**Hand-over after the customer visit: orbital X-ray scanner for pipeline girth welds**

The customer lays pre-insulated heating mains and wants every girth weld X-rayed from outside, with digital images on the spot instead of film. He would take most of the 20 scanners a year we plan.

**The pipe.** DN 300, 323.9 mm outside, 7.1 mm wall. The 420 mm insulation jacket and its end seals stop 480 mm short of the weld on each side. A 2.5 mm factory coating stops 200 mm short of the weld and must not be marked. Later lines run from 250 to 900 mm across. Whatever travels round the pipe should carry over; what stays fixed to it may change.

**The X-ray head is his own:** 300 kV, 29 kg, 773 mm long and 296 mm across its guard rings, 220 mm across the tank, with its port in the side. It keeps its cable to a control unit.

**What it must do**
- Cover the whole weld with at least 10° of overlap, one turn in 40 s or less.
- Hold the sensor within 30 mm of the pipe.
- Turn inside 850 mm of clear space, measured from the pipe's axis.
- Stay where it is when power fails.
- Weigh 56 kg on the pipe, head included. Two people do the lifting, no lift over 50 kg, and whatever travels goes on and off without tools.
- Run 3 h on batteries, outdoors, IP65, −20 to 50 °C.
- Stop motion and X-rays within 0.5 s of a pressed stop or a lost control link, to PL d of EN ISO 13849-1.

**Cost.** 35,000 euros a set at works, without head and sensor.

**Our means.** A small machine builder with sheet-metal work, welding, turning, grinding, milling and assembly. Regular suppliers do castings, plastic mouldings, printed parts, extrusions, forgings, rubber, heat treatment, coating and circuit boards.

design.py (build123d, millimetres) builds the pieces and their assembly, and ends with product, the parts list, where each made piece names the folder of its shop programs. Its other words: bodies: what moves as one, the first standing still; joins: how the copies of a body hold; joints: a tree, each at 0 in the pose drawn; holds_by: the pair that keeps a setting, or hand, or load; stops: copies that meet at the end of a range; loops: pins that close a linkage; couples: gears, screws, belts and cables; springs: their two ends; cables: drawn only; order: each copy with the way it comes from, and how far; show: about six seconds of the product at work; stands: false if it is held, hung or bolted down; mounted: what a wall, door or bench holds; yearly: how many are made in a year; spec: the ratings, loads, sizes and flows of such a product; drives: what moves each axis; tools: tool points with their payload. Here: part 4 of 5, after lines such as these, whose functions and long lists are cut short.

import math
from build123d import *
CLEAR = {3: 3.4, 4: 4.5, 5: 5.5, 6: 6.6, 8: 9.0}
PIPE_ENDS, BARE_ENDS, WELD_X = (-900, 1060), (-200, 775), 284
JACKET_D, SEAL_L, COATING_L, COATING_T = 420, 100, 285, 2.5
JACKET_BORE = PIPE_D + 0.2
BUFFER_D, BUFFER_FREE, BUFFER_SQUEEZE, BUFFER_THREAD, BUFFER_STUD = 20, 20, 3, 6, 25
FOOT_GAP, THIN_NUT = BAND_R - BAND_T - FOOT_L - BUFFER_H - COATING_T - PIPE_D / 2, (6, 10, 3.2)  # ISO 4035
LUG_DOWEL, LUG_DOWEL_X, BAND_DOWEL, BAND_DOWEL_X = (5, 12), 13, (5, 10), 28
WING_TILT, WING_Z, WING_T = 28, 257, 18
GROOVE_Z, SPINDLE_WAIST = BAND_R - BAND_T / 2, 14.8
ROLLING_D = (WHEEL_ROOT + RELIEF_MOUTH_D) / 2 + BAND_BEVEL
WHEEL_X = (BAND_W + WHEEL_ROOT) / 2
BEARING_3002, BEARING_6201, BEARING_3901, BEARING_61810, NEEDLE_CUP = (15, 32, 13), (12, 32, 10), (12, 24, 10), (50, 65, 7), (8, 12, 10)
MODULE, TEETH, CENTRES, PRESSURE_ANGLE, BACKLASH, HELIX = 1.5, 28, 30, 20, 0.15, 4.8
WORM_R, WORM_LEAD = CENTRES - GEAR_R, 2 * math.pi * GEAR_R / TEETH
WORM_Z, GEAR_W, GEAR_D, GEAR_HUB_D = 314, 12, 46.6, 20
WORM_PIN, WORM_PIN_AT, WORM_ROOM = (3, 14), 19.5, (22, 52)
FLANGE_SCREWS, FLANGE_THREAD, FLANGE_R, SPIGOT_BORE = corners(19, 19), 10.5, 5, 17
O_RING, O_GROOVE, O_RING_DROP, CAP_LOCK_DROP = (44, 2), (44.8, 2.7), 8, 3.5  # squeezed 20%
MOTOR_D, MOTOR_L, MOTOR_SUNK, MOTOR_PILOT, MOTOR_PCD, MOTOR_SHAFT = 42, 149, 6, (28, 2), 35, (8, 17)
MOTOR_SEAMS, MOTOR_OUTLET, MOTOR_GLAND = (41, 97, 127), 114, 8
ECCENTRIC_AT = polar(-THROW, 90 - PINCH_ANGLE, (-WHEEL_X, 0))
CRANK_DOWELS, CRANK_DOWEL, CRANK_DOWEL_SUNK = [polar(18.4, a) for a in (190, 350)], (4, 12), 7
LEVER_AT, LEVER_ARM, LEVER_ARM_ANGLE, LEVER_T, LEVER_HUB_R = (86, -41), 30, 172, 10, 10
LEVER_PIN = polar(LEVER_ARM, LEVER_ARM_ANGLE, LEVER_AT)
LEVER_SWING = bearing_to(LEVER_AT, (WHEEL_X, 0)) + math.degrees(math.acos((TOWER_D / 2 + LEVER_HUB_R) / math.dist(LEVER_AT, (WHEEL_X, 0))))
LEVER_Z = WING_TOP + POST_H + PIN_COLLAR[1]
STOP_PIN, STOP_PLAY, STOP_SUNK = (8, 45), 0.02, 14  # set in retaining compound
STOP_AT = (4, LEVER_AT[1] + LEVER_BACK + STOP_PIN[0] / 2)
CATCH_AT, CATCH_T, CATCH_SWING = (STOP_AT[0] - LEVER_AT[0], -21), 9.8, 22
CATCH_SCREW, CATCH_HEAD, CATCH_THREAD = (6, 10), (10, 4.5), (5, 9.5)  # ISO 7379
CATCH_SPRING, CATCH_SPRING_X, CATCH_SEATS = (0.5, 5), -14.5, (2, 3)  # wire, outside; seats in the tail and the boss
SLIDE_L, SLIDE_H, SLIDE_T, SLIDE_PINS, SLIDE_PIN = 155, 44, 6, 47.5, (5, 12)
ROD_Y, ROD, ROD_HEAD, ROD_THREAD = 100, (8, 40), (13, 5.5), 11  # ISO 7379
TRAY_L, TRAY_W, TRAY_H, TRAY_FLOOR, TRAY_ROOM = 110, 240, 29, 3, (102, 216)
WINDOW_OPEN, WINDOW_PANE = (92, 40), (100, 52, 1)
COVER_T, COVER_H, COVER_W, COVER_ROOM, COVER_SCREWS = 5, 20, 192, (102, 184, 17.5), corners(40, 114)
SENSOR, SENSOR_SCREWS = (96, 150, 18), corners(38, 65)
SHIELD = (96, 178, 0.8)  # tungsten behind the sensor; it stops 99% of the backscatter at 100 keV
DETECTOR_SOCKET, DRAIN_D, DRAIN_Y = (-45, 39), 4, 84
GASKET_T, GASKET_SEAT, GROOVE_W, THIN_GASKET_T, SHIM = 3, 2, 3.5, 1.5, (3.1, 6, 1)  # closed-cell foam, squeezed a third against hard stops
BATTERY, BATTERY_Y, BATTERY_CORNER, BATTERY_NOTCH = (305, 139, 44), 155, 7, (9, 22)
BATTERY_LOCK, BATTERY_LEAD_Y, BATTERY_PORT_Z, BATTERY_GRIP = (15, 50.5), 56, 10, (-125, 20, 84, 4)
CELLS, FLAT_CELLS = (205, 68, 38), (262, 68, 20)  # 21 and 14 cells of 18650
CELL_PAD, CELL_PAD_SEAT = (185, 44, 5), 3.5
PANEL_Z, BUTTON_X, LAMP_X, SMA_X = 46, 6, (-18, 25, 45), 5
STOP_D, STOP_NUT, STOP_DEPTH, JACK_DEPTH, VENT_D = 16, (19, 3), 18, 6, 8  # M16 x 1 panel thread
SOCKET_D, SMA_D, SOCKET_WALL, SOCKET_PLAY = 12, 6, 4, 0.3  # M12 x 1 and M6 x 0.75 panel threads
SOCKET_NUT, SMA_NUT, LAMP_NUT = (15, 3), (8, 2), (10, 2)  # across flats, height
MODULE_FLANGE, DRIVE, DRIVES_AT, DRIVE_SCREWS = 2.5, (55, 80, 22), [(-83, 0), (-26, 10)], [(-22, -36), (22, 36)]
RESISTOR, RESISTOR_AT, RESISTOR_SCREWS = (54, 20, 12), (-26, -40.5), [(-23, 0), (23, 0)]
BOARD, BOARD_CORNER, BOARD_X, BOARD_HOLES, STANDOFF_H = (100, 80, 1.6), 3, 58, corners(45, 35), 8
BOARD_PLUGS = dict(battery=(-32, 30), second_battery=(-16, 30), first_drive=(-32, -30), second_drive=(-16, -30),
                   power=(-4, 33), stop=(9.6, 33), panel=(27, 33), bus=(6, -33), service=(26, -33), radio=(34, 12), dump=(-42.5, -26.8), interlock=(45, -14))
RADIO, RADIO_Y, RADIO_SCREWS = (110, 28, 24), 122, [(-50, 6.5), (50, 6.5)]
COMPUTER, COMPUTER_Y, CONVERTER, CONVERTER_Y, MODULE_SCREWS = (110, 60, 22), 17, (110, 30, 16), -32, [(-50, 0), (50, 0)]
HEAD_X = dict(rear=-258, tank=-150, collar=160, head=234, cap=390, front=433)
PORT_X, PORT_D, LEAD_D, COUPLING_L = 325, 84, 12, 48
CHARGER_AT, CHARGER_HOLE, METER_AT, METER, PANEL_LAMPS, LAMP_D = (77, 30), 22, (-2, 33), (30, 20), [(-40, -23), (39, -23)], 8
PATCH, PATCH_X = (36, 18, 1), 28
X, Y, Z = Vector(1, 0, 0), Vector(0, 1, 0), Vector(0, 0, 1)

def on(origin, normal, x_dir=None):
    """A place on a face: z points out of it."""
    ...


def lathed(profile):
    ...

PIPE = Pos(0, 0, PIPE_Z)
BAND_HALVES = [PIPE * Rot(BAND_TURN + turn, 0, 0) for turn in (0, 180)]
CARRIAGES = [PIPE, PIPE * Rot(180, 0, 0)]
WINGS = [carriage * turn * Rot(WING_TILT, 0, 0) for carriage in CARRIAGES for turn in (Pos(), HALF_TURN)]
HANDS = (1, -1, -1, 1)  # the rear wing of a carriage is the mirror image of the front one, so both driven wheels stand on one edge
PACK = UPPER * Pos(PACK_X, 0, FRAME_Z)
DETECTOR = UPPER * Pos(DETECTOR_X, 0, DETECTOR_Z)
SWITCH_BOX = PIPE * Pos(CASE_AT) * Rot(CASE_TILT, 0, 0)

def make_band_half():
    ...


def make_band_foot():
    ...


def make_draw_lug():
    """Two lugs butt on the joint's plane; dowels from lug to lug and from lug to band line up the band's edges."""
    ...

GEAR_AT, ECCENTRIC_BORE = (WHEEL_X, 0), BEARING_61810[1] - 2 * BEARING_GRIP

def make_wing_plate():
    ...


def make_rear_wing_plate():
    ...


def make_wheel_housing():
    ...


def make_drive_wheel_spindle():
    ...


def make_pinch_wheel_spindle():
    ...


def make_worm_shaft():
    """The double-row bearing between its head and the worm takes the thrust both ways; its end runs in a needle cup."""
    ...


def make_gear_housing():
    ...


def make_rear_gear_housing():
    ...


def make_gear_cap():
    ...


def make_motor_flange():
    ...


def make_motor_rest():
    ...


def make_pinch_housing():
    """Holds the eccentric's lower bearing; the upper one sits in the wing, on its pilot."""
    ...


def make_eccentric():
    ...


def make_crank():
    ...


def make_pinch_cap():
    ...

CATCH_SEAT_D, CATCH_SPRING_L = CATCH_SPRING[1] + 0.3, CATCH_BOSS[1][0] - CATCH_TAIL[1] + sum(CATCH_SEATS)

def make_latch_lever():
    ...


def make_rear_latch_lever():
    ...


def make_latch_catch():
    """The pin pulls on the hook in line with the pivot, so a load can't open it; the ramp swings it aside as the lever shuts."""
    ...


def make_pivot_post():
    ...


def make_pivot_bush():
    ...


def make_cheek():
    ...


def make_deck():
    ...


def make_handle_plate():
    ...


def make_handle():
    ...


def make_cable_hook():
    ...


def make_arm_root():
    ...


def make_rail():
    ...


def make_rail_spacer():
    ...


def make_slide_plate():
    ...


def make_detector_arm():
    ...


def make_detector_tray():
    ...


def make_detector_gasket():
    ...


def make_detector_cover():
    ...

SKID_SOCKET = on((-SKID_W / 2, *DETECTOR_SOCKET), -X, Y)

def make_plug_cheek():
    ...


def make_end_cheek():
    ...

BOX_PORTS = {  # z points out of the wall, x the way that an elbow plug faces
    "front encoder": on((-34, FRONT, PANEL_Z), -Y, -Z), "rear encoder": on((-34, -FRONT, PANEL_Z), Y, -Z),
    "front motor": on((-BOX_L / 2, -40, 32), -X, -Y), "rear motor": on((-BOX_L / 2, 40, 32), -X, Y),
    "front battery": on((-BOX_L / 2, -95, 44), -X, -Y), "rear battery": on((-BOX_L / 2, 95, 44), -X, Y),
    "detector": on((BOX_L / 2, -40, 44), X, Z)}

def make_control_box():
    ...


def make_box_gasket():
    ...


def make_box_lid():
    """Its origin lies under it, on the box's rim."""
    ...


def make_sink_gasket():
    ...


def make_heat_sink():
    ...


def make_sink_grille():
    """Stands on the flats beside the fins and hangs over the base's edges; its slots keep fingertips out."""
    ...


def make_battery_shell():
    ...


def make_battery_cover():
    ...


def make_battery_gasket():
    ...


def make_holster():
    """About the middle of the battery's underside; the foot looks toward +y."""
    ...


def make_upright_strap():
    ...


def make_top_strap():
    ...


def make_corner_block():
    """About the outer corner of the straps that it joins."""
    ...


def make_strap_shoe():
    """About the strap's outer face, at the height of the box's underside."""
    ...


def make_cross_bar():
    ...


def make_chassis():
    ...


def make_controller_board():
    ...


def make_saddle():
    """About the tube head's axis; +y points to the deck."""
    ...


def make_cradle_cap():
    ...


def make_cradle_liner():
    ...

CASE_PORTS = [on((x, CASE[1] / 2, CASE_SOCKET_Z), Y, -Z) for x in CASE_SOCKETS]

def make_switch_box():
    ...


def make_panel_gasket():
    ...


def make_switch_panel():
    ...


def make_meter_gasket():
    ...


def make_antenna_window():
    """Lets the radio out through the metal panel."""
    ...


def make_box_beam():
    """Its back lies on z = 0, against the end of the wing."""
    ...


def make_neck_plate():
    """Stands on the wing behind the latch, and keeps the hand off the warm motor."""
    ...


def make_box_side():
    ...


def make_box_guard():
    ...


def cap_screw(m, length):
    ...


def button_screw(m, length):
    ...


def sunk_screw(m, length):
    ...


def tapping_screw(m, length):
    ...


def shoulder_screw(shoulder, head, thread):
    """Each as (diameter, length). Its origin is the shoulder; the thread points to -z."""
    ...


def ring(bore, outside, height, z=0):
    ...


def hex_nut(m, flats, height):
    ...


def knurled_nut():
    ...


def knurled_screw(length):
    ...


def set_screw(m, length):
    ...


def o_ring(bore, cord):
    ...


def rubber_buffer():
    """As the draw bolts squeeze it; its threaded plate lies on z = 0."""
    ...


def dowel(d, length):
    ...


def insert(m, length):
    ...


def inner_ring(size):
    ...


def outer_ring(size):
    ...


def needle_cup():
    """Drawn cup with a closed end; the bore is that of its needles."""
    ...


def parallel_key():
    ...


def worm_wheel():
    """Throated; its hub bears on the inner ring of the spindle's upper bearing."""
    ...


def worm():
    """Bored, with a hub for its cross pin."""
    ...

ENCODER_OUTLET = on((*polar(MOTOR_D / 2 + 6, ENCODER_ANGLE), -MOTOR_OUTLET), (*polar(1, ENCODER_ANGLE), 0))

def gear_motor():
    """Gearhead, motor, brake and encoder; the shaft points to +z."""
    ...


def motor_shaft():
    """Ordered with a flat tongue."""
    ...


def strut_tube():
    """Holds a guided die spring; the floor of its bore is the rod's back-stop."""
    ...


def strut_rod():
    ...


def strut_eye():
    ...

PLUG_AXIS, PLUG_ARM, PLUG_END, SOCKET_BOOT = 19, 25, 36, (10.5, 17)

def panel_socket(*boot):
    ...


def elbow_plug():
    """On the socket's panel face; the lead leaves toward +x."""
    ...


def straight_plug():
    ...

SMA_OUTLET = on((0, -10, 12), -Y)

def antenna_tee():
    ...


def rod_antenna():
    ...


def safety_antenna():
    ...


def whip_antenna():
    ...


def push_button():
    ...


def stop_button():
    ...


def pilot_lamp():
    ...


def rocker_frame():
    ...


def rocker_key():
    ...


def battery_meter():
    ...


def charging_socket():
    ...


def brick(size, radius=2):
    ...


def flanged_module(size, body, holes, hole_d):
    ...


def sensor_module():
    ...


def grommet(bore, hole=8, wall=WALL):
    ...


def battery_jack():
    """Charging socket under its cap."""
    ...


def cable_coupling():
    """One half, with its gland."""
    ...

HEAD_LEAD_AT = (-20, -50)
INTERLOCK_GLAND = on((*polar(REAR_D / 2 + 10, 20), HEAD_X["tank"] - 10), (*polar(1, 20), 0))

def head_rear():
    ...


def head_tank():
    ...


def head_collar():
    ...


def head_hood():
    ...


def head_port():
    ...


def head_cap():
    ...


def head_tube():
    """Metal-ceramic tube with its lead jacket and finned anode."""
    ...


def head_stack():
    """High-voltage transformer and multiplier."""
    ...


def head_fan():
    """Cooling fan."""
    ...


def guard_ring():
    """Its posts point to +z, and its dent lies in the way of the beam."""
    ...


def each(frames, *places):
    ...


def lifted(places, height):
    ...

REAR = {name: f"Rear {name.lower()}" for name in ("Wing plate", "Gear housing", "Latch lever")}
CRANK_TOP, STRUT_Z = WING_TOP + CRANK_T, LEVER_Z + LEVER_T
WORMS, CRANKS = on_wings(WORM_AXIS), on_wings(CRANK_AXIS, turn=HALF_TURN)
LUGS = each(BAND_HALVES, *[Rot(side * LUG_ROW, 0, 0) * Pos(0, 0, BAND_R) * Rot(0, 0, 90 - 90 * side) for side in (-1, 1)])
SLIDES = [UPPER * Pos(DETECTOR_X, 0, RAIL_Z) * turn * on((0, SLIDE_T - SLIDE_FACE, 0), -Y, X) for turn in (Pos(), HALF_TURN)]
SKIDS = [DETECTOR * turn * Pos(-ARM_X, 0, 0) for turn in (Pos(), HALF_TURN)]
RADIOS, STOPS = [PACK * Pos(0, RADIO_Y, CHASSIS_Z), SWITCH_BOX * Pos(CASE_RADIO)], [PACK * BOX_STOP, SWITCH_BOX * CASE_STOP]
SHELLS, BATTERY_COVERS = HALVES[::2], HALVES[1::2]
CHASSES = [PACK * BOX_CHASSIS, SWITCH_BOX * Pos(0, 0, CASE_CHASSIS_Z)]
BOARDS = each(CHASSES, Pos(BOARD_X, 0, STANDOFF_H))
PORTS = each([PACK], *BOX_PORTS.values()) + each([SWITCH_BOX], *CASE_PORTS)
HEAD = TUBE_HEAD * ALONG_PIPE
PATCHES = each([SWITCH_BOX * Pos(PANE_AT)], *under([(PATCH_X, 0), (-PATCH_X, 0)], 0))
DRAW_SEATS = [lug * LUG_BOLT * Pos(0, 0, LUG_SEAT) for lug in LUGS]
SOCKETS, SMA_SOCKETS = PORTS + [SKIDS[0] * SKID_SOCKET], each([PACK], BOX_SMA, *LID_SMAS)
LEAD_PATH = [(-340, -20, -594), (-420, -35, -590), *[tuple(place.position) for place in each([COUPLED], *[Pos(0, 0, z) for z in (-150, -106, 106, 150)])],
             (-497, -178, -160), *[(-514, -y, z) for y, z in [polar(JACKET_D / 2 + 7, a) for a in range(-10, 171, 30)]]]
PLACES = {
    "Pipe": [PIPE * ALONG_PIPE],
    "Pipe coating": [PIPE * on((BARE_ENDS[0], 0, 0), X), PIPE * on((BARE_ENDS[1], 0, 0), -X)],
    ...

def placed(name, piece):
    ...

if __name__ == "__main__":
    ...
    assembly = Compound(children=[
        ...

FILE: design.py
        *placed("Left pipe insulation", ring(JACKET_BORE, JACKET_D, BARE_ENDS[0] - SEAL_L - PIPE_ENDS[0])),  # Left pipe insulation
        *placed("Right pipe insulation", ring(JACKET_BORE, JACKET_D, PIPE_ENDS[1] - BARE_ENDS[1] - SEAL_L)),  # Right pipe insulation
        *placed("Band half", make_band_half()),  # Band half
        *placed("Band foot", make_band_foot()),  # Band foot
        *placed("Foot buffer", rubber_buffer()),  # Foot buffer
        *placed("Foot stud, thread lock", set_screw(6, BUFFER_STUD)),  # Foot stud, thread lock
        *placed("Foot lock nut", hex_nut(*THIN_NUT)),  # Foot lock nut
        *placed("Foot screw, thread lock", button_screw(5, 12)),  # Foot screw, thread lock
        *placed("Draw lug", make_draw_lug()),  # Draw lug
        *placed("Lug dowel", dowel(*LUG_DOWEL)),  # Lug dowel
        *placed("Band dowel", dowel(*BAND_DOWEL)),  # Band dowel
        *placed("Lug screw, thread lock", button_screw(5, 20)),  # Lug screw, thread lock
        *placed("Draw bolt", cap_screw(8, 70)),  # Draw bolt
        *placed("Draw nut", hex_nut(8, 13, 6.8)),  # Draw nut
        *placed("Wing plate", make_wing_plate()),  # Wing plate
        *placed("Rear wing plate", make_rear_wing_plate()),  # Rear wing plate
        *placed("Lever stop pin", dowel(STOP_PIN[0] - STOP_PLAY, STOP_PIN[1])),  # Lever stop pin
        *placed("Wheel housing", make_wheel_housing()),  # Wheel housing
        *placed("Wheel housing screw", cap_screw(4, 16)),  # Wheel housing screw
        *placed("Wheel bearing outer ring", outer_ring(BEARING_3002)),  # Wheel bearing outer ring
        *placed("Wheel bearing inner ring", inner_ring(BEARING_3002)),  # Wheel bearing inner ring
        *placed("Drive bearing outer ring", outer_ring(BEARING_6201)),  # Drive bearing outer ring
        *placed("Drive bearing inner ring", inner_ring(BEARING_6201)),  # Drive bearing inner ring
        *placed("Drive wheel spindle", make_drive_wheel_spindle()),  # Drive wheel spindle
        *placed("Key", parallel_key()),  # Key
        *placed("Worm wheel", worm_wheel()),  # Worm wheel
        *placed("Worm wheel washer", ring(5.3, 15, 1.2)),  # Worm wheel washer
        *placed("Worm wheel screw, thread lock", button_screw(5, 8)),  # Worm wheel screw, thread lock
        *placed("Gear housing", make_gear_housing()),  # Gear housing
        *placed("Rear gear housing", make_rear_gear_housing()),  # Rear gear housing
        *placed("Gear housing screw", cap_screw(5, 30)),  # Gear housing screw
        *placed("Gear cap", make_gear_cap()),  # Gear cap
        *placed("Cap seal", o_ring(*O_RING)),  # Cap seal
        *placed("Cap set screw", set_screw(3, 4)),  # Cap set screw
        *placed("Worm", worm()),  # Worm
        *placed("Worm shaft", make_worm_shaft()),  # Worm shaft
        *placed("Worm pin", ring(1.8, *WORM_PIN)),  # Worm pin
        *placed("Worm front bearing outer ring", outer_ring(BEARING_3901)),  # Worm front bearing outer ring
        *placed("Worm front bearing inner ring", inner_ring(BEARING_3901)),  # Worm front bearing inner ring
        *placed("Worm end bearing", needle_cup()),  # Worm end bearing
        *placed("Motor flange", make_motor_flange()),  # Motor flange
        *placed("Flange screw", cap_screw(4, 25)),  # Flange screw
        *placed("Gear motor", gear_motor()),  # Gear motor
        *placed("Motor shaft", motor_shaft()),  # Motor shaft
        *placed("Motor screw", sunk_screw(4, 16)),  # Motor screw
        *placed("Motor rest", make_motor_rest()),  # Motor rest
        *placed("Motor rest screw", cap_screw(4, 20)),  # Motor rest screw
        *placed("Pinch housing", make_pinch_housing()),  # Pinch housing
        *placed("Eccentric bearing outer ring", outer_ring(BEARING_61810)),  # Eccentric bearing outer ring
        *placed("Eccentric bearing inner ring", inner_ring(BEARING_61810)),  # Eccentric bearing inner ring
        *placed("Pinch housing screw", cap_screw(4, 16)),  # Pinch housing screw
        *placed("Crank dowel", dowel(*CRANK_DOWEL)),  # Crank dowel
        *placed("Eccentric", make_eccentric()),  # Eccentric
        *placed("Pinch bearing outer ring", outer_ring(BEARING_6201)),  # Pinch bearing outer ring
        *placed("Pinch bearing inner ring", inner_ring(BEARING_6201)),  # Pinch bearing inner ring
        *placed("Pinch wheel spindle", make_pinch_wheel_spindle()),  # Pinch wheel spindle
        *placed("Pinch washer", ring(6.4, 18, 1.6)),  # Pinch washer
        *placed("Pinch screw, thread lock", button_screw(6, 10)),  # Pinch screw, thread lock
        *placed("Crank", make_crank()),  # Crank
        *placed("Pinch cap", make_pinch_cap()),  # Pinch cap
        *placed("Crank screw, thread lock", cap_screw(4, 25)),  # Crank screw, thread lock
        *placed("Pivot post", make_pivot_post()),  # Pivot post
        *placed("Latch lever", make_latch_lever()),  # Latch lever
        *placed("Rear latch lever", make_rear_latch_lever()),  # Rear latch lever
        *placed("Latch catch", make_latch_catch()),  # Latch catch
        *placed("Catch spring", ring(CATCH_SPRING[1] - 2 * CATCH_SPRING[0], CATCH_SPRING[1], CATCH_SPRING_L)),  # Catch spring
        *placed("Catch screw, thread lock", shoulder_screw((CATCH_SCREW[0] - 0.04, CATCH_SCREW[1]), CATCH_HEAD, CATCH_THREAD)),  # Catch screw, thread lock
        *placed("Pivot bush", make_pivot_bush()),  # Pivot bush
        *placed("Spring strut tube", strut_tube()),  # Spring strut tube
        *placed("Spring strut rod", strut_rod()),  # Spring strut rod
        *placed("Spring strut eye", strut_eye()),  # Spring strut eye
        *placed("Strut lock nut", hex_nut(*THIN_NUT)),  # Strut lock nut
        *placed("Pivot washer", ring(6.4, 12, 1.6)),  # Pivot washer
        *placed("Post screw, thread lock", cap_screw(6, 45)),  # Post screw, thread lock
        *placed("Bush screw, thread lock", cap_screw(6, 20)),  # Bush screw, thread lock
        *placed("Cheek", make_cheek()),  # Cheek
        *placed("Deck", make_deck()),  # Deck
        *placed("Deck screw", cap_screw(6, 20)),  # Deck screw
        *placed("Hinge washer", ring(8.4, 16, 1.6)),  # Hinge washer
        *placed("Hinge bolt", cap_screw(8, 25)),  # Hinge bolt
        *placed("Handle plate", make_handle_plate()),  # Handle plate
        *placed("Handle", make_handle()),  # Handle
        *placed("Cable hook", make_cable_hook()),  # Cable hook
        *placed("Handle screw, thread lock", cap_screw(6, 16)),  # Handle screw, thread lock
        *placed("Arm root", make_arm_root()),  # Arm root
        *placed("Root screw", cap_screw(6, 20)),  # Root screw
        *placed("Rail", make_rail()),  # Rail
        *placed("Rail spacer", make_rail_spacer()),  # Rail spacer
        *placed("Rail screw", sunk_screw(5, 16)),  # Rail screw
        *placed("Slide plate", make_slide_plate()),  # Slide plate
        *placed("Slide dowel", dowel(*SLIDE_PIN)),  # Slide dowel
        *placed("Slide screw", sunk_screw(4, 25)),  # Slide screw
        *placed("Slide nut", knurled_nut()),  # Slide nut
        *placed("Detector arm", make_detector_arm()),  # Detector arm
        *placed("Arm screw", cap_screw(4, 16)),  # Arm screw
        *placed("Height rod", shoulder_screw(ROD, ROD_HEAD, (6, ROD_THREAD))),  # Height rod
        *placed("Detector tray", make_detector_tray()),  # Detector tray
        *placed("Detector window", brick(WINDOW_PANE, 9)),  # Detector window
        *placed("Detector sensor", sensor_module()),  # Detector sensor
        *placed("Sensor screw, thread lock", sunk_screw(3, 8)),  # Sensor screw, thread lock
        *placed("Detector gasket", make_detector_gasket()),  # Detector gasket
        *placed("Cover shim", ring(*SHIM)),  # Cover shim
        *placed("Detector cover", make_detector_cover()),  # Detector cover
        *placed("Cover grommet", grommet(4, 10, (TRAY_L - COVER_ROOM[0]) / 2)),  # Cover grommet
        *placed("Tungsten shield", brick(SHIELD, 9)),  # Tungsten shield
        *placed("Cover screw", sunk_screw(3, 12)),  # Cover screw
        *placed("Plug cheek", make_plug_cheek()),  # Plug cheek
        *placed("End cheek", make_end_cheek()),  # End cheek
        *placed("Skid screw, thread lock", cap_screw(4, 16)),  # Skid screw, thread lock
        *placed("Lock insert", insert(4, 8)),  # Lock insert
        *placed("Height lock screw", knurled_screw(20)),  # Height lock screw
        *placed("Control box", make_control_box()),  # Control box
        *placed("Box washer", ring(5.3, 12, 1)),  # Box washer
        *placed("Box screw, thread lock", button_screw(5, 20)),  # Box screw, thread lock
        *placed("Box insert", insert(4, 8)),  # Box insert
        *placed("Box gasket", make_box_gasket()),  # Box gasket
        *placed("Box lid", make_box_lid()),  # Box lid
        *placed("Lid screw", button_screw(4, 10)),  # Lid screw
        *placed("Battery socket", panel_socket()),  # Battery socket
        *placed("Motor socket", panel_socket()),  # Motor socket
        *placed("Encoder socket", panel_socket()),  # Encoder socket
        *placed("Detector socket", panel_socket()),  # Detector socket
        *placed("Interlock socket", panel_socket()),  # Interlock socket
        *placed("Cheek socket", panel_socket((SOCKET_BOOT[0], -SOCKET_BOOT[1], -8))),  # Cheek socket
        *placed("Socket nut", hex_nut(SOCKET_D, *SOCKET_NUT)),  # Socket nut
        *placed("Battery plug", elbow_plug()),  # Battery plug
        *placed("Motor plug", elbow_plug()),  # Motor plug
        *placed("Encoder plug", elbow_plug()),  # Encoder plug
        *placed("Interlock plug", elbow_plug()),  # Interlock plug
        *placed("Detector elbow plug", elbow_plug()),  # Detector elbow plug
        *placed("Detector plug", straight_plug()),  # Detector plug
        *placed("Stop button", stop_button()),  # Stop button
        *placed("Stop nut", hex_nut(STOP_D, *STOP_NUT)),  # Stop nut
        *placed("Power button", push_button()),  # Power button
        *placed("Pilot lamp", pilot_lamp()),  # Pilot lamp
        *placed("Lamp nut", hex_nut(LAMP_D, *LAMP_NUT)),  # Lamp nut
        *placed("Antenna socket", antenna_tee()),  # Antenna socket
        *placed("Antenna nut", hex_nut(SMA_D, *SMA_NUT)),  # Antenna nut
        *placed("Sink insert", insert(3, 6)),  # Sink insert
        *placed("Sink gasket", make_sink_gasket()),  # Sink gasket
        *placed("Heat sink", make_heat_sink()),  # Heat sink
        *placed("Sink screw", button_screw(3, 8)),  # Sink screw
        *placed("Sink grille", make_sink_grille()),  # Sink grille
        *placed("Grille screw", button_screw(3, 12)),  # Grille screw
        *placed("Image computer", flanged_module(COMPUTER, (COMPUTER[0] - 20, COMPUTER[1]), MODULE_SCREWS, CLEAR[3])),  # Image computer
        *placed("Converter", flanged_module(CONVERTER, (CONVERTER[0] - 20, CONVERTER[1]), MODULE_SCREWS, CLEAR[3])),  # Converter
        *placed("Module screw", button_screw(3, 8)),  # Module screw
        *placed("Safety radio", flanged_module(RADIO, (RADIO[0] - 20, RADIO[1]), RADIO_SCREWS, 4)),  # Safety radio
        *placed("Radio screw", tapping_screw(3.5, 9.5)),  # Radio screw
        *placed("Box vent", grommet(0)),  # Box vent
        *placed("Chassis", make_chassis()),  # Chassis
        *placed("Chassis screw", tapping_screw(3.5, 9.5)),  # Chassis screw
        *placed("Standoff", ring(3, 4.2, STANDOFF_H)),  # Standoff
        *placed("Controller board", make_controller_board()),  # Controller board
        *placed("Board screw", button_screw(3, 6)),  # Board screw
        *placed("Servo drive", flanged_module(DRIVE, (DRIVE[0], DRIVE[1] - 18), DRIVE_SCREWS, 3.4)),  # Servo drive
        *placed("Brake resistor", flanged_module(RESISTOR, (RESISTOR[0] - 18, RESISTOR[1]), RESISTOR_SCREWS, CLEAR[3])),  # Brake resistor
        *placed("Clinch nut", lathed([(1.5, -0.9), (2.1, -0.9), (2.1, 0), (3.15, 0), (3.15, 1.5), (1.5, 1.5)])),  # Clinch nut
        *placed("Servo drive screw", button_screw(3, 6)),  # Servo drive screw
        *placed("Battery shell", make_battery_shell()),  # Battery shell
        *placed("Battery cover", make_battery_cover()),  # Battery cover
        *placed("Battery gasket", make_battery_gasket()),  # Battery gasket
        *placed("Flat battery pack", brick(FLAT_CELLS, 1)),  # Flat battery pack
        *placed("Battery pack", brick(CELLS, 1)),  # Battery pack
        *placed("Shell screw", tapping_screw(2.9, 13)),  # Shell screw
        *placed("Battery grommet", grommet(5)),  # Battery grommet
        *placed("Battery vent", grommet(0)),  # Battery vent
        *placed("Battery jack", battery_jack()),  # Battery jack
        *placed("Jack nut", hex_nut(LAMP_D, *LAMP_NUT)),  # Jack nut
        *placed("Battery insert", insert(3, 6)),  # Battery insert
        *placed("Battery screw", button_screw(3, 8)),  # Battery screw
        *placed("Holster", make_holster()),  # Holster
        *placed("Holster screw", tapping_screw(3.5, 9.5)),  # Holster screw
        *placed("Upright strap", make_upright_strap()),  # Upright strap
        *placed("Top strap", make_top_strap()),  # Top strap
        *placed("Strap shoe", make_strap_shoe()),  # Strap shoe
        *placed("Shoe screw", button_screw(4, 20)),  # Shoe screw
        *placed("Corner block", make_corner_block()),  # Corner block
        *placed("Corner screw", button_screw(3, 12)),  # Corner screw
        *placed("Cross bar", make_cross_bar()),  # Cross bar
        *placed("Bar screw", button_screw(3, 8)),  # Bar screw
        *placed("Whip antenna", whip_antenna()),  # Whip antenna
        *placed("Rod antenna", rod_antenna()),  # Rod antenna
        *placed("Safety antenna", safety_antenna()),  # Safety antenna
        *placed("Saddle", make_saddle()),  # Saddle
        *placed("Saddle screw", cap_screw(8, 25)),  # Saddle screw
        *placed("Cradle cap", make_cradle_cap()),  # Cradle cap
        *placed("Cradle liner", make_cradle_liner()),  # Cradle liner
        *placed("Cradle screw", cap_screw(8, 35)),  # Cradle screw
        *placed("Tube head rear", head_rear()),  # Tube head rear
        *placed("Tube head tank", head_tank()),  # Tube head tank
        *placed("Tube head collar", head_collar()),  # Tube head collar
        *placed("Tube head hood", head_hood()),  # Tube head hood
        *placed("Tube head port", head_port()),  # Tube head port
        *placed("Tube head cap", head_cap()),  # Tube head cap
        *placed("Tube head tube", head_tube()),  # Tube head tube
        *placed("Tube head stack", head_stack()),  # Tube head stack
        *placed("Tube head fan", head_fan()),  # Tube head fan
        *placed("Tube head guard ring", guard_ring()),  # Tube head guard ring
        *placed("Collar screw", sunk_screw(5, 12)),  # Collar screw
        *placed("Cable coupling", cable_coupling()),  # Cable coupling
        *placed("Neck plate", make_neck_plate()),  # Neck plate
        *placed("Neck screw", tapping_screw(2.9, 9.5)),  # Neck screw
        *placed("Box beam", make_box_beam()),  # Box beam
        *placed("Beam screw", cap_screw(6, 25)),  # Beam screw
        *placed("Switch box", make_switch_box()),  # Switch box
        *placed("Box side", make_box_side()),  # Box side
        *placed("Side insert", insert(5, 10)),  # Side insert
        *placed("Side screw", button_screw(5, 12)),  # Side screw
        *placed("Battery pad", brick(CELL_PAD)),  # Battery pad
        *placed("Antenna window", make_antenna_window()),  # Antenna window
        *placed("Patch antenna", brick(PATCH)),  # Patch antenna
        *placed("Safety patch antenna", brick(PATCH)),  # Safety patch antenna
        *placed("Panel insert", insert(3, 6)),  # Panel insert
        *placed("Panel gasket", make_panel_gasket()),  # Panel gasket
        *placed("Switch panel", make_switch_panel()),  # Switch panel
        *placed("Panel screw", button_screw(3, 8)),  # Panel screw
        *placed("Rocker switch", rocker_frame()),  # Rocker switch
        *placed("Rocker switch key", rocker_key()),  # Rocker switch key
        *placed("Charging socket", charging_socket()),  # Charging socket
        *placed("Meter gasket", make_meter_gasket()),  # Meter gasket
        *placed("Battery meter", battery_meter()),  # Battery meter
        *placed("Box guard", make_box_guard()),  # Box guard
        *placed("Guard insert", insert(4, 8)),  # Guard insert
        *placed("Guard screw", button_screw(4, 10)),  # Guard screw
    ])

# ---------------------------------------------------------------- product


def copies(name, *which):
    """Names of a piece's copies: all, or those counted from 1."""
    return [f"{name}-{k}" for k in which or range(1, len(PLACES[name]) + 1)]


def share(name, k, of=4):
    """The numbers of the copies that belong to the kth wing, carriage or band half."""
    count = len(PLACES[name]) // of
    return range(k * count + 1, (k + 1) * count + 1)


def own(name, k, of=4):
    """The kth share as a piece and its numbers; a rear wing has pieces of its own."""
    return (name if HANDS[k] > 0 else REAR[name], [k // 2 + 1]) if name in REAR else (name, share(name, k, of))


def shares(names, k, of=4):
    return [f"{piece}-{n}" for name in names for piece, numbers in [own(name, k, of)] for n in numbers]


def everything(*names):
    return [copy for name in names for copy in copies(name)]


def point(frame, at=(0, 0, 0)):
    return [round(v, 3) for v in (frame * Pos(at)).position]


def heading(frame, way=Z):
    return [round(v, 5) for v in (frame * Pos(way)).position - frame.position]


def put(name, which=(), way=Z, travel=50, also=()):
    """Steps that bring copies in along a direction of their own; those that come the same way share a step."""
    ways = {}
    for k in which or range(1, len(PLACES[name]) + 1):
        ways.setdefault(tuple(heading(PLACES[name][k - 1], way)), []).extend(f"{n}-{k}" for n in (name, *also))
    return [{"put": names, "from": list(direction), "travel": travel} for direction, names in ways.items()]


def group(name, steps_, direction=None, travel=80, **how):
    """What is built aside, and the step that brings it in."""
    return [{"group": name, "steps": steps_}, {"put": [f"@{name}"], **({"from": direction, "travel": travel} if direction else {}), **how}]


def wing_order(k):
    def fit(name, way=Z, travel=50, also=(), part=slice(None)):
        piece, numbers = own(name, k)
        return put(piece, numbers[part], way, travel, also)

    def bearing(name, way, part=slice(None), travel=30):
        return fit(f"{name} outer ring", way, travel, [f"{name} inner ring"], part)

    wing, along, first, second = WINGS[k], HANDS[k] * X, slice(1), slice(1, 2)
    return [
        *fit("Wing plate"),
        *group(f"drive wheel unit {k + 1}", [
            *fit("Wheel housing"), *group(f"drive spindle {k + 1}", [*fit("Drive wheel spindle"), *bearing("Wheel bearing", Z, first, 100)], heading(wing, -Z), 110),
            *bearing("Drive bearing", Z, travel=45), *fit("Key", travel=20)], heading(wing, -Z)),
        *fit("Wheel housing screw"),
        *group(f"gear housing {k + 1}", [*fit("Gear housing"), *fit("Worm end bearing", travel=20)], heading(wing)),
        *fit("Gear housing screw"), *fit("Worm wheel", travel=60), *fit("Worm wheel washer"), *fit("Worm wheel screw, thread lock"),
        *group(f"worm unit {k + 1}", [*fit("Worm shaft"), *bearing("Worm front bearing", Z, travel=65), *fit("Worm"), *fit("Worm pin", travel=20)],
               heading(WORMS[k], -Z), 70, lead=WORM_LEAD, at=point(WORMS[k])),
        *group(f"gear cap {k + 1}", [*fit("Gear cap"), *fit("Cap seal", -Z)], heading(wing)), *fit("Cap set screw", travel=15),
        *group(f"pinch housing {k + 1}", [*fit("Pinch housing"), *bearing("Eccentric bearing", -Z, first)], heading(wing, -Z)), *fit("Pinch housing screw"),
        *bearing("Eccentric bearing", Z, second),
        *group(f"pinch wheel unit {k + 1}", [
            *fit("Eccentric"), *fit("Crank dowel"), *group(f"pinch spindle {k + 1}", [*fit("Pinch wheel spindle"), *bearing("Wheel bearing", Z, second, 55)], heading(wing, -Z), 70),
            *bearing("Pinch bearing", Z), *fit("Pinch washer"), *fit("Pinch screw, thread lock")], heading(wing, -Z)),
        *group(f"motor {k + 1}", [*fit("Gear motor", also=["Motor shaft"]), *fit("Motor rest", along, 70), *fit("Motor flange"), *fit("Motor screw")],
               path=[heading(wing, -24 * along), heading(wing, 90 * Z)]),
        *[{"put": [copy], "path": [heading(wing, -28 * along), heading(wing, math.copysign(50, -screw[0]) * Y)]}
          for copy, screw in zip(shares(["Flange screw"], k), FLANGE_SCREWS)], *fit("Motor rest screw"),
        *(put("Neck plate", travel=70) + put("Neck screw", travel=70) if k == 3 else []), *fit("Lever stop pin"),
        {"put": shares(["Crank"], k), "path": [heading(wing, 6 * Z), heading(wing, -70 * Y)]},
        {"put": shares(["Pinch cap"], k), "path": [heading(wing, -70 * Y)]}, *fit("Crank screw, thread lock"),
        *fit("Pivot post"), *fit("Pivot bush", part=slice(2)),
        *group(f"lever {k + 1}", [*fit("Latch lever"), *fit("Catch spring", -Z, 20), *fit("Latch catch", -Y), *fit("Catch screw, thread lock", travel=30)], heading(wing), 50),
        *fit("Pivot bush", part=slice(2, 3)),
        *group(f"strut {k + 1}", [*fit("Spring strut tube", also=["Spring strut rod"]), *fit("Strut lock nut", travel=20), *fit("Spring strut eye", X, 20)], heading(wing), 50),
        *fit("Pivot washer"), *fit("Post screw, thread lock", travel=60), *fit("Bush screw, thread lock")]


def frame_order(k, between=()):
    """Deck and cheeks of the kth carriage."""
    return [*put("Deck", [k + 1]), *between, *put("Cheek", share("Cheek", k, 2)), *put("Deck screw", share("Deck screw", k, 2))]


def wings_order(k):
    return [*[step for w in (2 * k, 2 * k + 1) for step in group(f"wing {w + 1}", wing_order(w), heading(WINGS[w], -Y), 120)],
            *put("Hinge washer", share("Hinge washer", k, 2)), *put("Hinge bolt", share("Hinge bolt", k, 2))]


def chassis_order(k):
    def fit(name, way=Z):
        return put(name, share(name, k, 2), way, 30)

    return [*group(f"chassis {k + 1}", [*fit("Chassis"), *fit("Standoff", -Z), *fit("Clinch nut"), *fit("Servo drive"), *fit("Brake resistor"), *fit("Servo drive screw"),
                                       *fit("Controller board"), *fit("Board screw")], heading(CHASSES[k]), 110), *fit("Chassis screw")]


def battery_order(k):
    def fit(name, way=Z):
        return put(name, share(name, k, 2), way, 30)

    return group(f"battery {k + 1}", [
        *fit("Battery shell"), *fit("Battery grommet"), *fit("Battery vent"), *fit("Battery jack"), {"put": copies("Jack nut", k + 1), "path": [[5, 0, 0], [0, 25, 0]]},
        *group(f"cells {k + 1}", [*fit("Flat battery pack"), *put("Battery pad", [2 * k + 1, 2 * k + 2])], [0, 1, 0]),
        *fit("Battery gasket", -Z), *fit("Battery cover"), *fit("Shell screw"), *fit("Battery insert")], [0, 0, 1], 60)


def band_order(k):
    """A band half with its feet and lugs is run into the wheels of its carriage from the end."""
    half = [*put("Band half", [k + 1]), *put("Band foot", share("Band foot", k, 2), -Z, 20), *put("Foot screw, thread lock", share("Foot screw, thread lock", k, 2)),
            *put("Draw lug", share("Draw lug", k, 2)), *put("Band dowel", share("Band dowel", k, 2), travel=15),
            *put("Lug screw, thread lock", share("Lug screw, thread lock", k, 2)), *put("Lug dowel", share("Lug dowel", k, 2), travel=15),
            *put("Foot stud, thread lock", share("Foot stud, thread lock", k, 2), travel=20), *put("Foot lock nut", share("Foot lock nut", k, 2), -Z, 20),
            *put("Foot buffer", share("Foot buffer", k, 2), -Z, 20)]
    return group(f"band half {k + 1}", half, heading(CARRIAGES[k], -Z - Y), 150, turn={"at": point(PIPE), "axis": [1, 0, 0], "angle": 68})


def connectors(part, k, travel=50):
    """The sockets or the plugs of the kth carriage's motors and encoders."""
    return [step for kind in ("Motor", "Encoder") for step in put(f"{kind} {part}", share(f"{kind} {part}", k, 2), travel=travel)]


UPPER_PORTS, LOWER_PORTS = range(1, len(BOX_PORTS) + 1), range(len(BOX_PORTS) + 1, len(PORTS) + 1)
DETECTOR_ORDER = [
    *put("Detector tray"), *put("Detector window", way=-Z), *put("Detector sensor"), *put("Sensor screw, thread lock"), *put("Detector gasket"), *put("Cover shim"),
    *group("detector cover", [*put("Detector cover"), *put("Tungsten shield", way=-Z), *put("Cover grommet")], [0, 0, 1]), *put("Cover screw"),
    *group("plug cheek", [*put("Plug cheek"), *put("Socket nut", [len(SOCKETS)], travel=30), *put("Cheek socket")], [-1, 0, 0]),
    *put("End cheek", way=-X), *put("Skid screw, thread lock", travel=70), *put("Lock insert")]
UPPER_ORDER = [
    *frame_order(0), *put("Arm root", way=X), *put("Root screw", travel=30),
    *put("Rail", [2]), *put("Rail spacer", way=-Z), *put("Rail", [1]), *put("Rail screw"), *wings_order(0),
    *group("handle", [*put("Handle plate"), *put("Cable hook", way=X), *put("Handle", way=X)], [-1, 0, 0]), *put("Handle screw, thread lock", travel=30),
    *[step for k in (0, 1) for step in group(f"slide {k + 1}", [
        *put("Slide plate", [k + 1]), *put("Slide dowel", share("Slide dowel", k, 2)), *put("Detector arm", share("Detector arm", k, 2), X),
        *put("Arm screw", share("Arm screw", k, 2))], heading(SLIDES[k]))],
    *put("Slide screw"), *put("Slide nut", travel=14),
    *group("detector", DETECTOR_ORDER, [0, 0, -1]), *put("Height rod", travel=70), *put("Height lock screw"), *put("Detector plug", travel=15),
    *group("control box", [*put("Control box"), *put("Box insert"), *connectors("socket", 0), *put("Battery socket"), *put("Detector socket"),
                           *put("Stop button", [1]), *put("Power button"), *put("Pilot lamp", [1, 2, 3]), *put("Antenna socket", [1]), *put("Box vent", [1]),
                           *put("Socket nut", [*UPPER_PORTS, len(SOCKETS) + 1], travel=20), *put("Stop nut", [1], travel=20), *put("Lamp nut", [1, 2, 3], travel=20),
                           *put("Antenna nut", [1], travel=12)], [0, 0, 1]),
    *put("Box washer", travel=70), *put("Box screw, thread lock", travel=70), *chassis_order(0), *put("Safety radio", [1], travel=70), *put("Radio screw", [1, 2], travel=70),
    *put("Box gasket"), *group("lid", [*put("Box lid"), *put("Sink insert"), *put("Antenna socket", [2, 3]), *put("Antenna nut", [2, 3])], [0, 0, 1]), *put("Lid screw"),
    *put("Sink gasket"), *group("heat sink", [*put("Heat sink"), *put("Image computer"), *put("Converter"), *put("Module screw")], [0, 0, 1]), *put("Sink screw"), *put("Sink grille"), *put("Grille screw"),
    *battery_order(0), *battery_order(1), *put("Holster", travel=150), *put("Holster screw"), *put("Battery screw"),
    *put("Upright strap"), *put("Strap shoe", way=-Y), *put("Shoe screw"), *put("Top strap"), *put("Corner block", way=Z - Y), *put("Corner screw"),
    *put("Cross bar", way=X, travel=210), *put("Bar screw"), *put("Whip antenna"), *put("Rod antenna"), *put("Safety antenna"),
    *connectors("plug", 0, 15), *put("Battery plug", travel=15), *put("Detector elbow plug", travel=15)]
HEAD_PARTS = [name for name in PLACES if name.startswith("Tube head")]
LOWER_ORDER = [
    *frame_order(1, [*put("Saddle", way=-Y), *put("Saddle screw")]), *put("Cradle liner", [1, 2], -Y), *wings_order(1),
    *put("Box beam"), *put("Beam screw"), *put("Box side", [2]), *put("Side screw", [5, 6]),
    *group("switch box", [
        *put("Switch box"), *put("Side insert"), *put("Panel insert"), *put("Guard insert"),
        *put("Box vent", [2]), *put("Stop button", [2]), {"put": copies("Stop nut", 2), "path": [heading(SWITCH_BOX, way) for way in (15 * X, 40 * Z, 25 * X + 25 * Y, 80 * Z)]},
        {"put": copies("Safety radio", 2), "path": [heading(SWITCH_BOX, way) for way in (45 * Z, 30 * Y, 80 * Z)]}, *put("Radio screw", [3, 4], travel=130),
        *put("Battery pack", travel=130), *put("Battery pad", [5], travel=100),
        *connectors("socket", 1), *put("Interlock socket"), *put("Socket nut", LOWER_PORTS, travel=20), *chassis_order(1),
        *connectors("plug", 1, 15), *put("Interlock plug", travel=15), *put("Panel gasket"),
        *group("panel", [*put("Switch panel"), *put("Rocker switch", also=["Rocker switch key"]), *put("Charging socket"), *put("Meter gasket"), *put("Battery meter"),
                         *put("Pilot lamp", [4, 5]), *put("Lamp nut", [4, 5]), *put("Antenna window"), *put("Patch antenna"), *put("Safety patch antenna")], heading(SWITCH_BOX)),
        *put("Panel screw")], heading(SWITCH_BOX, -Y), 100),
    *put("Box side", [1], -Z), *put("Side screw", [1, 2, 3, 4, 7, 8]),
    *group("tube head", [{"put": everything(*HEAD_PARTS)}, *put("Collar screw")], [0, 0, -1], 200),
    *[step for k in (1, 2) for step in group(f"cradle cap {k}", [*put("Cradle cap", [k]), *put("Cradle liner", [k + 2], -Y)], [0, 0, -1], 150)],
    *put("Box guard", way=-Y), *put("Guard screw"), *put("Cradle screw")]
ORDER = [
    {"put": everything("Pipe", "Pipe coating")}, *put("Pipe end seal", travel=700),
    {"put": everything("Left pipe insulation"), "from": [-1, 0, 0], "travel": 620}, {"put": everything("Right pipe insulation"), "from": [1, 0, 0], "travel": 200},
    *group("detector side", UPPER_ORDER + band_order(0), heading(BAND_HALVES[0]), 400),
    *group("source side", LOWER_ORDER + band_order(1), heading(BAND_HALVES[1]), 400),
    *[{"put": [copy], "path": [heading(seat, 12 * Z), heading(lug, 4 * Z + 30 * X), heading(seat, -130 * Z)]}
      for copy, seat, lug in zip(copies("Draw nut"), DRAW_SEATS[::2], LUGS[::2])], *put("Draw bolt", travel=70),
    *put("Cable coupling", way=X)]


def put_in(order):
    return [copy for step in order for copy in (put_in(step["steps"]) if "steps" in step else step["put"]) if not copy.startswith("@")]


def wing_bodies(k):
    def pivot(n):
        return copies("Pivot washer", 3 * k + n) + copies("Pivot bush", 3 * k + n)

    return {
        f"drive wheel {k + 1}": shares(["Drive wheel spindle", "Drive bearing inner ring", "Key", "Worm wheel", "Worm wheel washer", "Worm wheel screw, thread lock"], k)
        + copies("Wheel bearing inner ring", 2 * k + 1),
        f"worm {k + 1}": shares(["Worm", "Worm shaft", "Worm pin", "Motor shaft", "Worm front bearing inner ring"], k),
        f"eccentric {k + 1}": shares(["Eccentric", "Eccentric bearing inner ring", "Pinch bearing outer ring", "Crank dowel", "Crank", "Pinch cap", "Crank screw, thread lock"], k)
        + [f"{name}-{2 * k + 2}" for name in ("Wheel bearing outer ring", "Pivot post", "Post screw, thread lock")] + pivot(2),
        f"pinch wheel {k + 1}": shares(["Pinch wheel spindle", "Pinch bearing inner ring", "Pinch washer", "Pinch screw, thread lock"], k)
        + copies("Wheel bearing inner ring", 2 * k + 2),
        f"latch lever {k + 1}": shares(["Latch lever", "Catch spring", "Catch screw, thread lock", "Bush screw, thread lock"], k) + pivot(3),
        f"catch {k + 1}": shares(["Latch catch"], k),
        f"spring strut {k + 1}": shares(["Spring strut tube", "Spring strut rod", "Spring strut eye", "Strut lock nut"], k)}


MOVING = {
    **{body: parts for k in range(4) for body, parts in wing_bodies(k).items()},
    "detector slide": everything("Slide plate", "Slide dowel", "Slide screw", "Slide nut", "Detector arm", "Arm screw", "Height rod"),
    "detector": put_in(DETECTOR_ORDER) + everything("Height lock screw", "Detector plug")}
TAKEN = {copy for parts in MOVING.values() for copy in parts}
CARRIAGE_NAMES, ORBITS = ("detector carriage", "source carriage"), ("detector orbit", "source orbit")
BODIES = {
    "band": everything("Pipe", "Band half"),  # the draw bolts squeeze the buffers on to the pipe's coating; it comes off again
    CARRIAGE_NAMES[0]: [copy for copy in put_in(UPPER_ORDER) if copy not in TAKEN],
    CARRIAGE_NAMES[1]: [copy for copy in put_in(LOWER_ORDER) if copy not in TAKEN] + copies("Cable coupling"),
    **MOVING}


ORBIT, ROLLING = 190, round(2 * GROOVE_Z / ROLLING_D, 3)  # degrees each way; turns of a wheel to one of the carriage


def wing_point(k, x, y, z):
    return point(WINGS[k], (HANDS[k] * x, y, z))


def wing_joints(k):
    n, carriage = k + 1, CARRIAGE_NAMES[k // 2]

    def hinge(name, on_, moves, at, axis=Z, **more):
        return {"name": f"{name} {n}", "type": "hinge", "on": on_, "moves": f"{moves} {n}", "at": wing_point(k, *at), "axis": heading(WINGS[k], HANDS[k] * axis), **more}

    return [
        hinge("drive wheel", carriage, "drive wheel", (*GEAR_AT, WING_Z), range=[-round(ORBIT * ROLLING), round(ORBIT * ROLLING)]),
        hinge("worm", carriage, "worm", (WHEEL_X, CENTRES, WORM_Z), X),
        hinge("latch", carriage, "latch lever", (*LEVER_AT, LEVER_Z + LEVER_T / 2), range=[0, round(LEVER_SWING, 1)],
              after={f"catch {n}": CATCH_SWING}, holds_by=[f"Latch catch-{n}", f"Lever stop pin-{n}"]),  # past dead centre on its pin, and locked there by the catch
        hinge("catch", f"latch lever {n}", "catch", (STOP_AT[0], LEVER_AT[1] + CATCH_AT[1], LEVER_Z - CATCH_SCREW[1] / 2), -Z, range=[0, CATCH_SWING]),
        hinge("strut eye", f"latch lever {n}", "spring strut", (*LEVER_PIN, STRUT_Z + LEVER_T / 2)),
        hinge("eccentric", carriage, "eccentric", (*ECCENTRIC_AT, WING_Z + WING_T / 2)),
        hinge("pinch wheel", f"eccentric {n}", "pinch wheel", (-WHEEL_X, 0, WING_Z))]


def rolling(k):
    """The kth carriage and its other three wheels follow its first drive wheel along the band."""
    # The second drive wheel has its own motor, kept in step by the controller, and all wheels run on both band halves
    first, second, band = 2 * k + 1, 2 * k + 2, f"Band half-{k + 1}"
    followers = [(ORBITS[k], [band, f"Drive wheel spindle-{first}"], -1 / ROLLING), (f"drive wheel {second}", [f"Drive wheel spindle-{second}", band], -1),
                 (f"pinch wheel {first}", [f"Pinch wheel spindle-{first}", band], -1), (f"pinch wheel {second}", [f"Pinch wheel spindle-{second}", band], 1)]
    return [{"follows": joint, "drive": f"drive wheel {first}", "between": between, "ratio": ratio, "friction": True, "planet": True} for joint, between, ratio in followers]


def orbit(degrees):
    return {"drive wheel 1": round(-degrees * ROLLING), "drive wheel 3": round(-degrees * ROLLING)}


def pairs(first, second, how):
    """Joins each copy of a piece to its share of another's."""
    count = len(WINGS) if second in REAR else len(PLACES[second])
    return [[copy, *shares([second], k, count), how] for k in range(count) for copy in shares([first], k, count)]


JOINS = [
    *pairs("Drive bearing outer ring", "Wheel housing", "glue"), *pairs("Drive bearing inner ring", "Drive wheel spindle", "press"),
    *pairs("Pinch bearing outer ring", "Eccentric", "glue"), *pairs("Pinch bearing inner ring", "Pinch wheel spindle", "press"),
    *pairs("Worm front bearing outer ring", "Gear housing", "glue"), *pairs("Worm front bearing inner ring", "Worm shaft", "press"),
    *pairs("Worm end bearing", "Gear housing", "press"), *pairs("Worm pin", "Worm shaft", "press"), *pairs("Eccentric bearing inner ring", "Eccentric", "glue"),

    *[[f"{ring} ring-{2 * k + n}", *shares([seat], k), how] for k in range(4) for n, ring, seat, how in (
        (1, "Wheel bearing outer", "Wheel housing", "glue"), (1, "Wheel bearing inner", "Drive wheel spindle", "press"),
        (2, "Wheel bearing outer", "Eccentric", "glue"), (2, "Wheel bearing inner", "Pinch wheel spindle", "press"),
        (1, "Eccentric bearing outer", "Pinch housing", "press"), (2, "Eccentric bearing outer", "Wing plate", "press"))],
    *pairs("Crank dowel", "Eccentric", "press"), *pairs("Lug dowel", "Draw lug", "press"), *pairs("Band dowel", "Draw lug", "press"),
    *pairs("Lever stop pin", "Wing plate", "glue"), *pairs("Slide dowel", "Slide plate", "press"),
    *pairs("Standoff", "Chassis", "press"), *pairs("Clinch nut", "Chassis", "press"),
    # The gear housings are filled with grease, and their flat joints take liquid sealant; neither is a piece
    # The knurled brass inserts are melted into the nylon, not pressed cold
    *pairs("Box insert", "Control box", "press"), *pairs("Sink insert", "Box lid", "press"),
    *[join for name in ("Side", "Panel", "Guard") for join in pairs(f"{name} insert", "Switch box", "press")],
    *[[copy, f"{cheek}-1", "press"] for k, cheek in enumerate(("Plug cheek", "End cheek")) for copy in shares(["Lock insert"], k, 2)],
    *[[copy, half, "press"] for k, half in enumerate(("Battery shell-1", "Battery cover-2")) for copy in shares(["Battery insert"], k, 2)],
    *[[copy, "Switch panel-1", "snap"] for copy in everything("Rocker switch", "Charging socket", "Battery meter")],
    *[[liner, seat, "glue"] for liner, seat in zip(copies("Cradle liner"), everything("Saddle", "Cradle cap"))],
    *[[liner, "Tube head tank-1", "clamp"] for liner in copies("Cradle liner")],
    *[[copy, "Pipe-1", "glue"] for copy in everything("Pipe end seal", "Left pipe insulation", "Right pipe insulation")],
    ["Handle-1", "Handle plate-1", "weld"], ["Cable hook-1", "Handle plate-1", "weld"],  # TIG, all round
    ["Detector window-1", "Detector tray-1", "glue"], ["Tungsten shield-1", "Detector cover-1", "glue"],  # elastic MS polymer, since the aluminium grows more than either
    *[[f"Battery pad-{k + 1}", f"Flat battery pack-{k // 2 + 1}", "glue"] for k in range(4)], ["Battery pad-5", "Battery pack-1", "glue"],
    ["Antenna window-1", "Switch panel-1", "glue"], *[[copy, "Antenna window-1", "glue"] for copy in everything("Patch antenna", "Safety patch antenna")]]


def cable(d, finish, body, frame, start, end, *via, to=None):
    """A lead between two terminals whose z points along it; via are points in the frame."""
    points = [start.position, *[(frame * Pos(p)).position for p in via], end.position]
    ways = [heading(start), *[heading(Pos(), (b - a).normalized()) for a, b in zip(points, points[2:])], heading(end, -Z)]
    bodies = [body] * (len(points) - 1) + [to or body]
    return {"d": d, "finish": finish, "through": [[b, point(Pos(p)), way] for b, p, way in zip(bodies, points, ways)]}


def plug(port):
    return port * on((PLUG_ARM, 0, PLUG_AXIS), X)


def behind(part, depth=8):
    return part * on((0, 0, -depth), -Z)


def header(k, name):
    return BOARDS[k] * Pos(*BOARD_PLUGS[name], BOARD[2])


def terminal(k, x, y):
    return PLACES["Servo drive"][k] * Pos(x, y, DRIVE[2])


def upper(d, finish, start, end, *via, **more):
    return cable(d, finish, CARRIAGE_NAMES[0], PIPE, start, end, *via, **more)


def lower(d, finish, start, end, *via):
    return cable(d, finish, CARRIAGE_NAMES[1], PIPE, start, end, *via)


def in_box(d, finish, start, end, *via):
    return cable(d, finish, CARRIAGE_NAMES[0], PACK, start, end, *via)


def in_case(d, finish, start, end, *via):
    return cable(d, finish, CARRIAGE_NAMES[1], SWITCH_BOX, start, end, *via)


DARK, GREY, PALE, POWER, SIGNAL = "black rubber", "#a9adb0 plastic", "#dcdcd6 plastic", "#c0281e plastic", "#2b62b8 plastic"
PORT_OF = {name: PACK * port for name, port in BOX_PORTS.items()}
INTERLOCK_PORT, REAR_ENCODER_PORT, REAR_MOTOR_PORT, FRONT_ENCODER_PORT, FRONT_MOTOR_PORT = each([SWITCH_BOX], *CASE_PORTS)
MOTOR_LEADS = [behind(motor, MOTOR_L + MOTOR_GLAND) for motor in PLACES["Gear motor"]]
ENCODER_LEADS = each(PLACES["Gear motor"], ENCODER_OUTLET)
CELL_LEADS = each(SHELLS, on((-100, FLAT_CELLS[1] / 2, 0), Y))
MAIN_ROCKER, START_ROCKER, JOG_ROCKER = [behind(rocker, 26) for rocker in PLACES["Rocker switch"]]
COMPUTER_TOP, CONVERTER_TOP = [PLACES[name][0] * Pos(0, 0, size[2]) for name, size in (("Image computer", COMPUTER), ("Converter", CONVERTER))]
RADIO_TOPS, RESISTOR_TOPS = lifted(RADIOS, RADIO[2]), lifted(PLACES["Brake resistor"], RESISTOR[2])
LAMPS, LAMP_POLES = [behind(lamp, 12) for lamp in PLACES["Pilot lamp"]], [(SIGNAL, -1.5), (DARK, 1.5)]
CABLES = [
    # Detector carriage, outside: motors with their brakes, encoders, batteries, detector and antennas
    *[upper(6, DARK, MOTOR_LEADS[k], plug(PORT_OF[name]), (-147, side * 120, 312), (-138, side * 106, 352)) for k, (name, side) in enumerate((("front motor", -1), ("rear motor", 1)))],
    upper(5, GREY, plug(PORT_OF["front encoder"]), ENCODER_LEADS[0], (-35, -208, 338), (-5, -205, 327), (9, -198, 303), (-13, -195, 284), (-56, -185, 295)),
    upper(5, GREY, plug(PORT_OF["rear encoder"]), ENCODER_LEADS[1], (-56, 203, 336), (-76, 186, 312)),
    *[upper(5, PALE, CELL_LEADS[k], plug(PORT_OF[name]), (-124, y - 4, 526), (-144, y - 10, 532.5), (-163, y - 10, 532.5), (-176, y - 10, 532.5),
            (-201, y - 9, 520), (-213, y - 6, 478), (-200, y - 2, 430), (-160, side * 152, 392))
      for k, (name, side) in enumerate((("front battery", -1), ("rear battery", 1))) for y in [side * BATTERY_Y]],
    *[upper(3, POWER, behind(jack, JACK_DEPTH), shell * on((-FLAT_CELLS[0] / 2, 0, BATTERY_PORT_Z - 1.5), -X)) for jack, shell in zip(PLACES["Battery jack"], SHELLS)],
    upper(5, PALE, plug(PORT_OF["detector"]), SKIDS[0] * SKID_SOCKET * Pos(0, 0, PLUG_END), (112, -43, 446), (140, -45, 446), (176, -45, 372), (150, -45, 310), (130, -45, 256),
          to="detector"),
    upper(3, DARK, SMA_SOCKETS[0] * SMA_OUTLET, PLACES["Whip antenna"][0] * on((0, -4.5, 7), -Y), (-22, -201, 399), (-42, -195, 440), (-58, -191, 500), (-68, -188, 553)),
    upper(3, DARK, SMA_SOCKETS[1] * SMA_OUTLET, PLACES["Rod antenna"][0] * on((0, 6, 4), Y), (24, -70, 445), (8, -100, 545)),
    upper(3, DARK, SMA_SOCKETS[2] * SMA_OUTLET, PLACES["Safety antenna"][0] * on((5, 0, 3.5), X), (-58, -68, 445), (-66, -54, 535)),
    cable(4, SIGNAL, "detector", DETECTOR, DETECTOR * Pos(10, DETECTOR_SOCKET[0], TRAY_FLOOR + SENSOR[2]), behind(SKIDS[0] * SKID_SOCKET, SOCKET_BOOT[1]), (-12, *DETECTOR_SOCKET)),
    # Control box, inside
    in_box(4, POWER, behind(PORT_OF["front battery"]), header(0, "battery"), (-66, -70, 46), (-38, -22, 46)),
    in_box(4, POWER, behind(PORT_OF["rear battery"]), header(0, "second_battery"), (-66, 70, 46), (-44, 26, 46)),
    in_box(4, POWER, header(0, "first_drive"), terminal(0, 16, -24), (34, -24, 48), (34, -76, 50)),
    in_box(4, POWER, header(0, "second_drive"), terminal(1, 16, -24), (20, -8, 50)),
    in_box(3, POWER, header(0, "dump"), RESISTOR_TOPS[0] * Pos(10, 0, 0), (33, -28, 40)),
    in_box(5, DARK, terminal(0, 10, 20), behind(PORT_OF["front motor"]), (-44, -80, 50), (-64, -50, 36)),
    in_box(5, DARK, terminal(1, -4, 24), behind(PORT_OF["rear motor"]), (-54, -36, 52), (-66, 20, 36)),
    in_box(4, GREY, terminal(0, -16, 20), behind(PORT_OF["front encoder"]), (-26, -144, 47)),
    in_box(4, GREY, terminal(1, 20, -10), behind(PORT_OF["rear encoder"]), (0, -10, 52), (-6, 80, 52), (-30, 146, 47)),
    in_box(3, SIGNAL, header(0, "bus"), terminal(1, 20, 4), (20, 24, 44), (-6, -14, 44)),
    in_box(3, SIGNAL, terminal(1, -20, -6), terminal(0, 20, 4), (-4, -82.5, 42)),
    in_box(4, POWER, header(0, "stop"), RADIO_TOPS[0] * Pos(-24, -4, 0), (-28, 76, 50)),
    in_box(3, POWER, RADIO_TOPS[0] * Pos(20, 0, 0), behind(STOPS[0], STOP_DEPTH), (20, 138, 44)),
    in_box(2, DARK, RADIO_TOPS[0] * Pos(-38, 0, 0), behind(SMA_SOCKETS[2]), (-52, 92, 52), (-56, 0, 54), (-46, -80, 42)),
    in_box(3, POWER, header(0, "power"), behind(PLACES["Power button"][0], 18), (-24, 6, 50), (-8, -120, 50)),
    *[in_box(2, finish, header(0, "panel"), LAMPS[k] * Pos(pole, 0, 0), (pole - 26, 30, 54), (pole + x / 2, -130, 51.5))
      for k, x in enumerate(LAMP_X) for finish, pole in LAMP_POLES],
    in_box(2, DARK, header(0, "radio"), behind(SMA_SOCKETS[0]), (-14, 44, 48), (8, -130, 44), (6, -154, 26)),
    in_box(3, POWER, header(0, "service"), CONVERTER_TOP * Pos(38, 0, 0), (40, 38, 44), (40, 8, 47)),
    in_box(3, POWER, CONVERTER_TOP * Pos(10, 0, 0), COMPUTER_TOP * Pos(10, 20, 0), (10, 8, 49)),
    in_box(3, SIGNAL, header(0, "service"), COMPUTER_TOP * Pos(24, -20, 0)),
    in_box(4, SIGNAL, COMPUTER_TOP * Pos(38, 14, 0), behind(PORT_OF["detector"]), (52, 16, 44), (64, -22, 44)),
    in_box(2, DARK, COMPUTER_TOP * Pos(28, 22, 0), behind(SMA_SOCKETS[1]), (34, 0, 52), (44, -50, 48), (42, -82, 42)),
    # Source carriage, outside: motors, encoders, the interlock, and the tube head's lead to its control unit
    lower(6, DARK, plug(FRONT_MOTOR_PORT), MOTOR_LEADS[3], (88, -192, -346), (140, -142, -350), (150, -121, -312)),
    lower(5, GREY, plug(FRONT_ENCODER_PORT), ENCODER_LEADS[3], (40, -212, -326), (68, -194, -330), (84, -178, -314)),
    lower(6, DARK, plug(REAR_MOTOR_PORT), MOTOR_LEADS[2], (0, -170, -368), (14, 0, -384), (60, 116, -372), (136, 124, -350), (150, 121, -312)),
    lower(5, GREY, plug(REAR_ENCODER_PORT), ENCODER_LEADS[2], (-30, -170, -368), (-20, 0, -384), (10, 136, -376), (66, 184, -338)),
    lower(4, DARK, plug(INTERLOCK_PORT), HEAD * INTERLOCK_GLAND, (-60, -170, -370), (-60, 0, -402), (-72, 100, -428), (-126, 134, -474), (-155, 130, -495)),
    lower(LEAD_D, "#c9c9c2 plastic", HEAD * on((*HEAD_LEAD_AT, HEAD_X["rear"] - 14), -Z), PLACES["Cable coupling"][-1], *LEAD_PATH),
    # Switch box, inside
    in_case(4, POWER, SWITCH_BOX * on((20, CELLS[1] / 2, -98), Y), header(1, "battery"), (22, 59, -84), (24, 54, -60)),
    in_case(3, POWER, SWITCH_BOX * on((84, CELLS[1] / 2, -98), Y), behind(PLACES["Charging socket"][0], 20), (88, 58, -82), (90, 48, -50)),
    in_case(3, POWER, MAIN_ROCKER * Pos(10, 0, 0), header(1, "power"), (-50, 32, -44), (30, 36, -48)),
    in_case(2, POWER, MAIN_ROCKER * Pos(10, 8, 0), behind(PLACES["Battery meter"][0], 12), (-40, 26, -36)),
    in_case(2, DARK, header(1, "battery"), behind(PLACES["Battery meter"][0] * Pos(6, 0, 0), 12), (18, 31, -40)),
    in_case(3, SIGNAL, START_ROCKER, RADIO_TOPS[1] * Pos(-36, -7, 0), (-64, -46, -44), (-40, -59, -64)),
    in_case(3, POWER, behind(STOPS[1], STOP_DEPTH), RADIOS[1] * on((10 - RADIO[0] / 2, -7, 14), -X), (-100, -58, -100.5)),
    in_case(4, POWER, RADIO_TOPS[1] * Pos(24, -7, 0), header(1, "stop"), (28, -57, -56), (50, -20, -38), (64, 20, -42)),
    in_case(3, SIGNAL, RADIO_TOPS[1] * Pos(38, -7, 0), header(1, "interlock"), (52, -58, -60), (94, -30, -46)),
    in_case(3, SIGNAL, RADIO_TOPS[1] * Pos(-24, -7, 0), behind(INTERLOCK_PORT), (-27, -56, -54), (-40, -10, -36), (-46, 36, -40)),
    in_case(3, SIGNAL, JOG_ROCKER, header(1, "panel"), (80, 4, -46)),
    *[in_case(2, finish, lamp * Pos(pole, 0, 0), header(1, "panel"), (pole + 60, 10, -36)) for lamp in LAMPS[3:] for finish, pole in LAMP_POLES],
    in_case(2, DARK, PATCHES[0] * Pos(0, 0, PATCH[2]), header(1, "radio"), (53, 72, -8), (54, 46, -10), (60, 14, -30), (84, 10, -42)),
    in_case(2, DARK, PATCHES[1] * Pos(0, 0, PATCH[2]), RADIO_TOPS[1] * Pos(-12, -7, 0), (-6, 72, -8), (-24, 46, -11), (-24, 0, -26), (-14, -54, -50)),
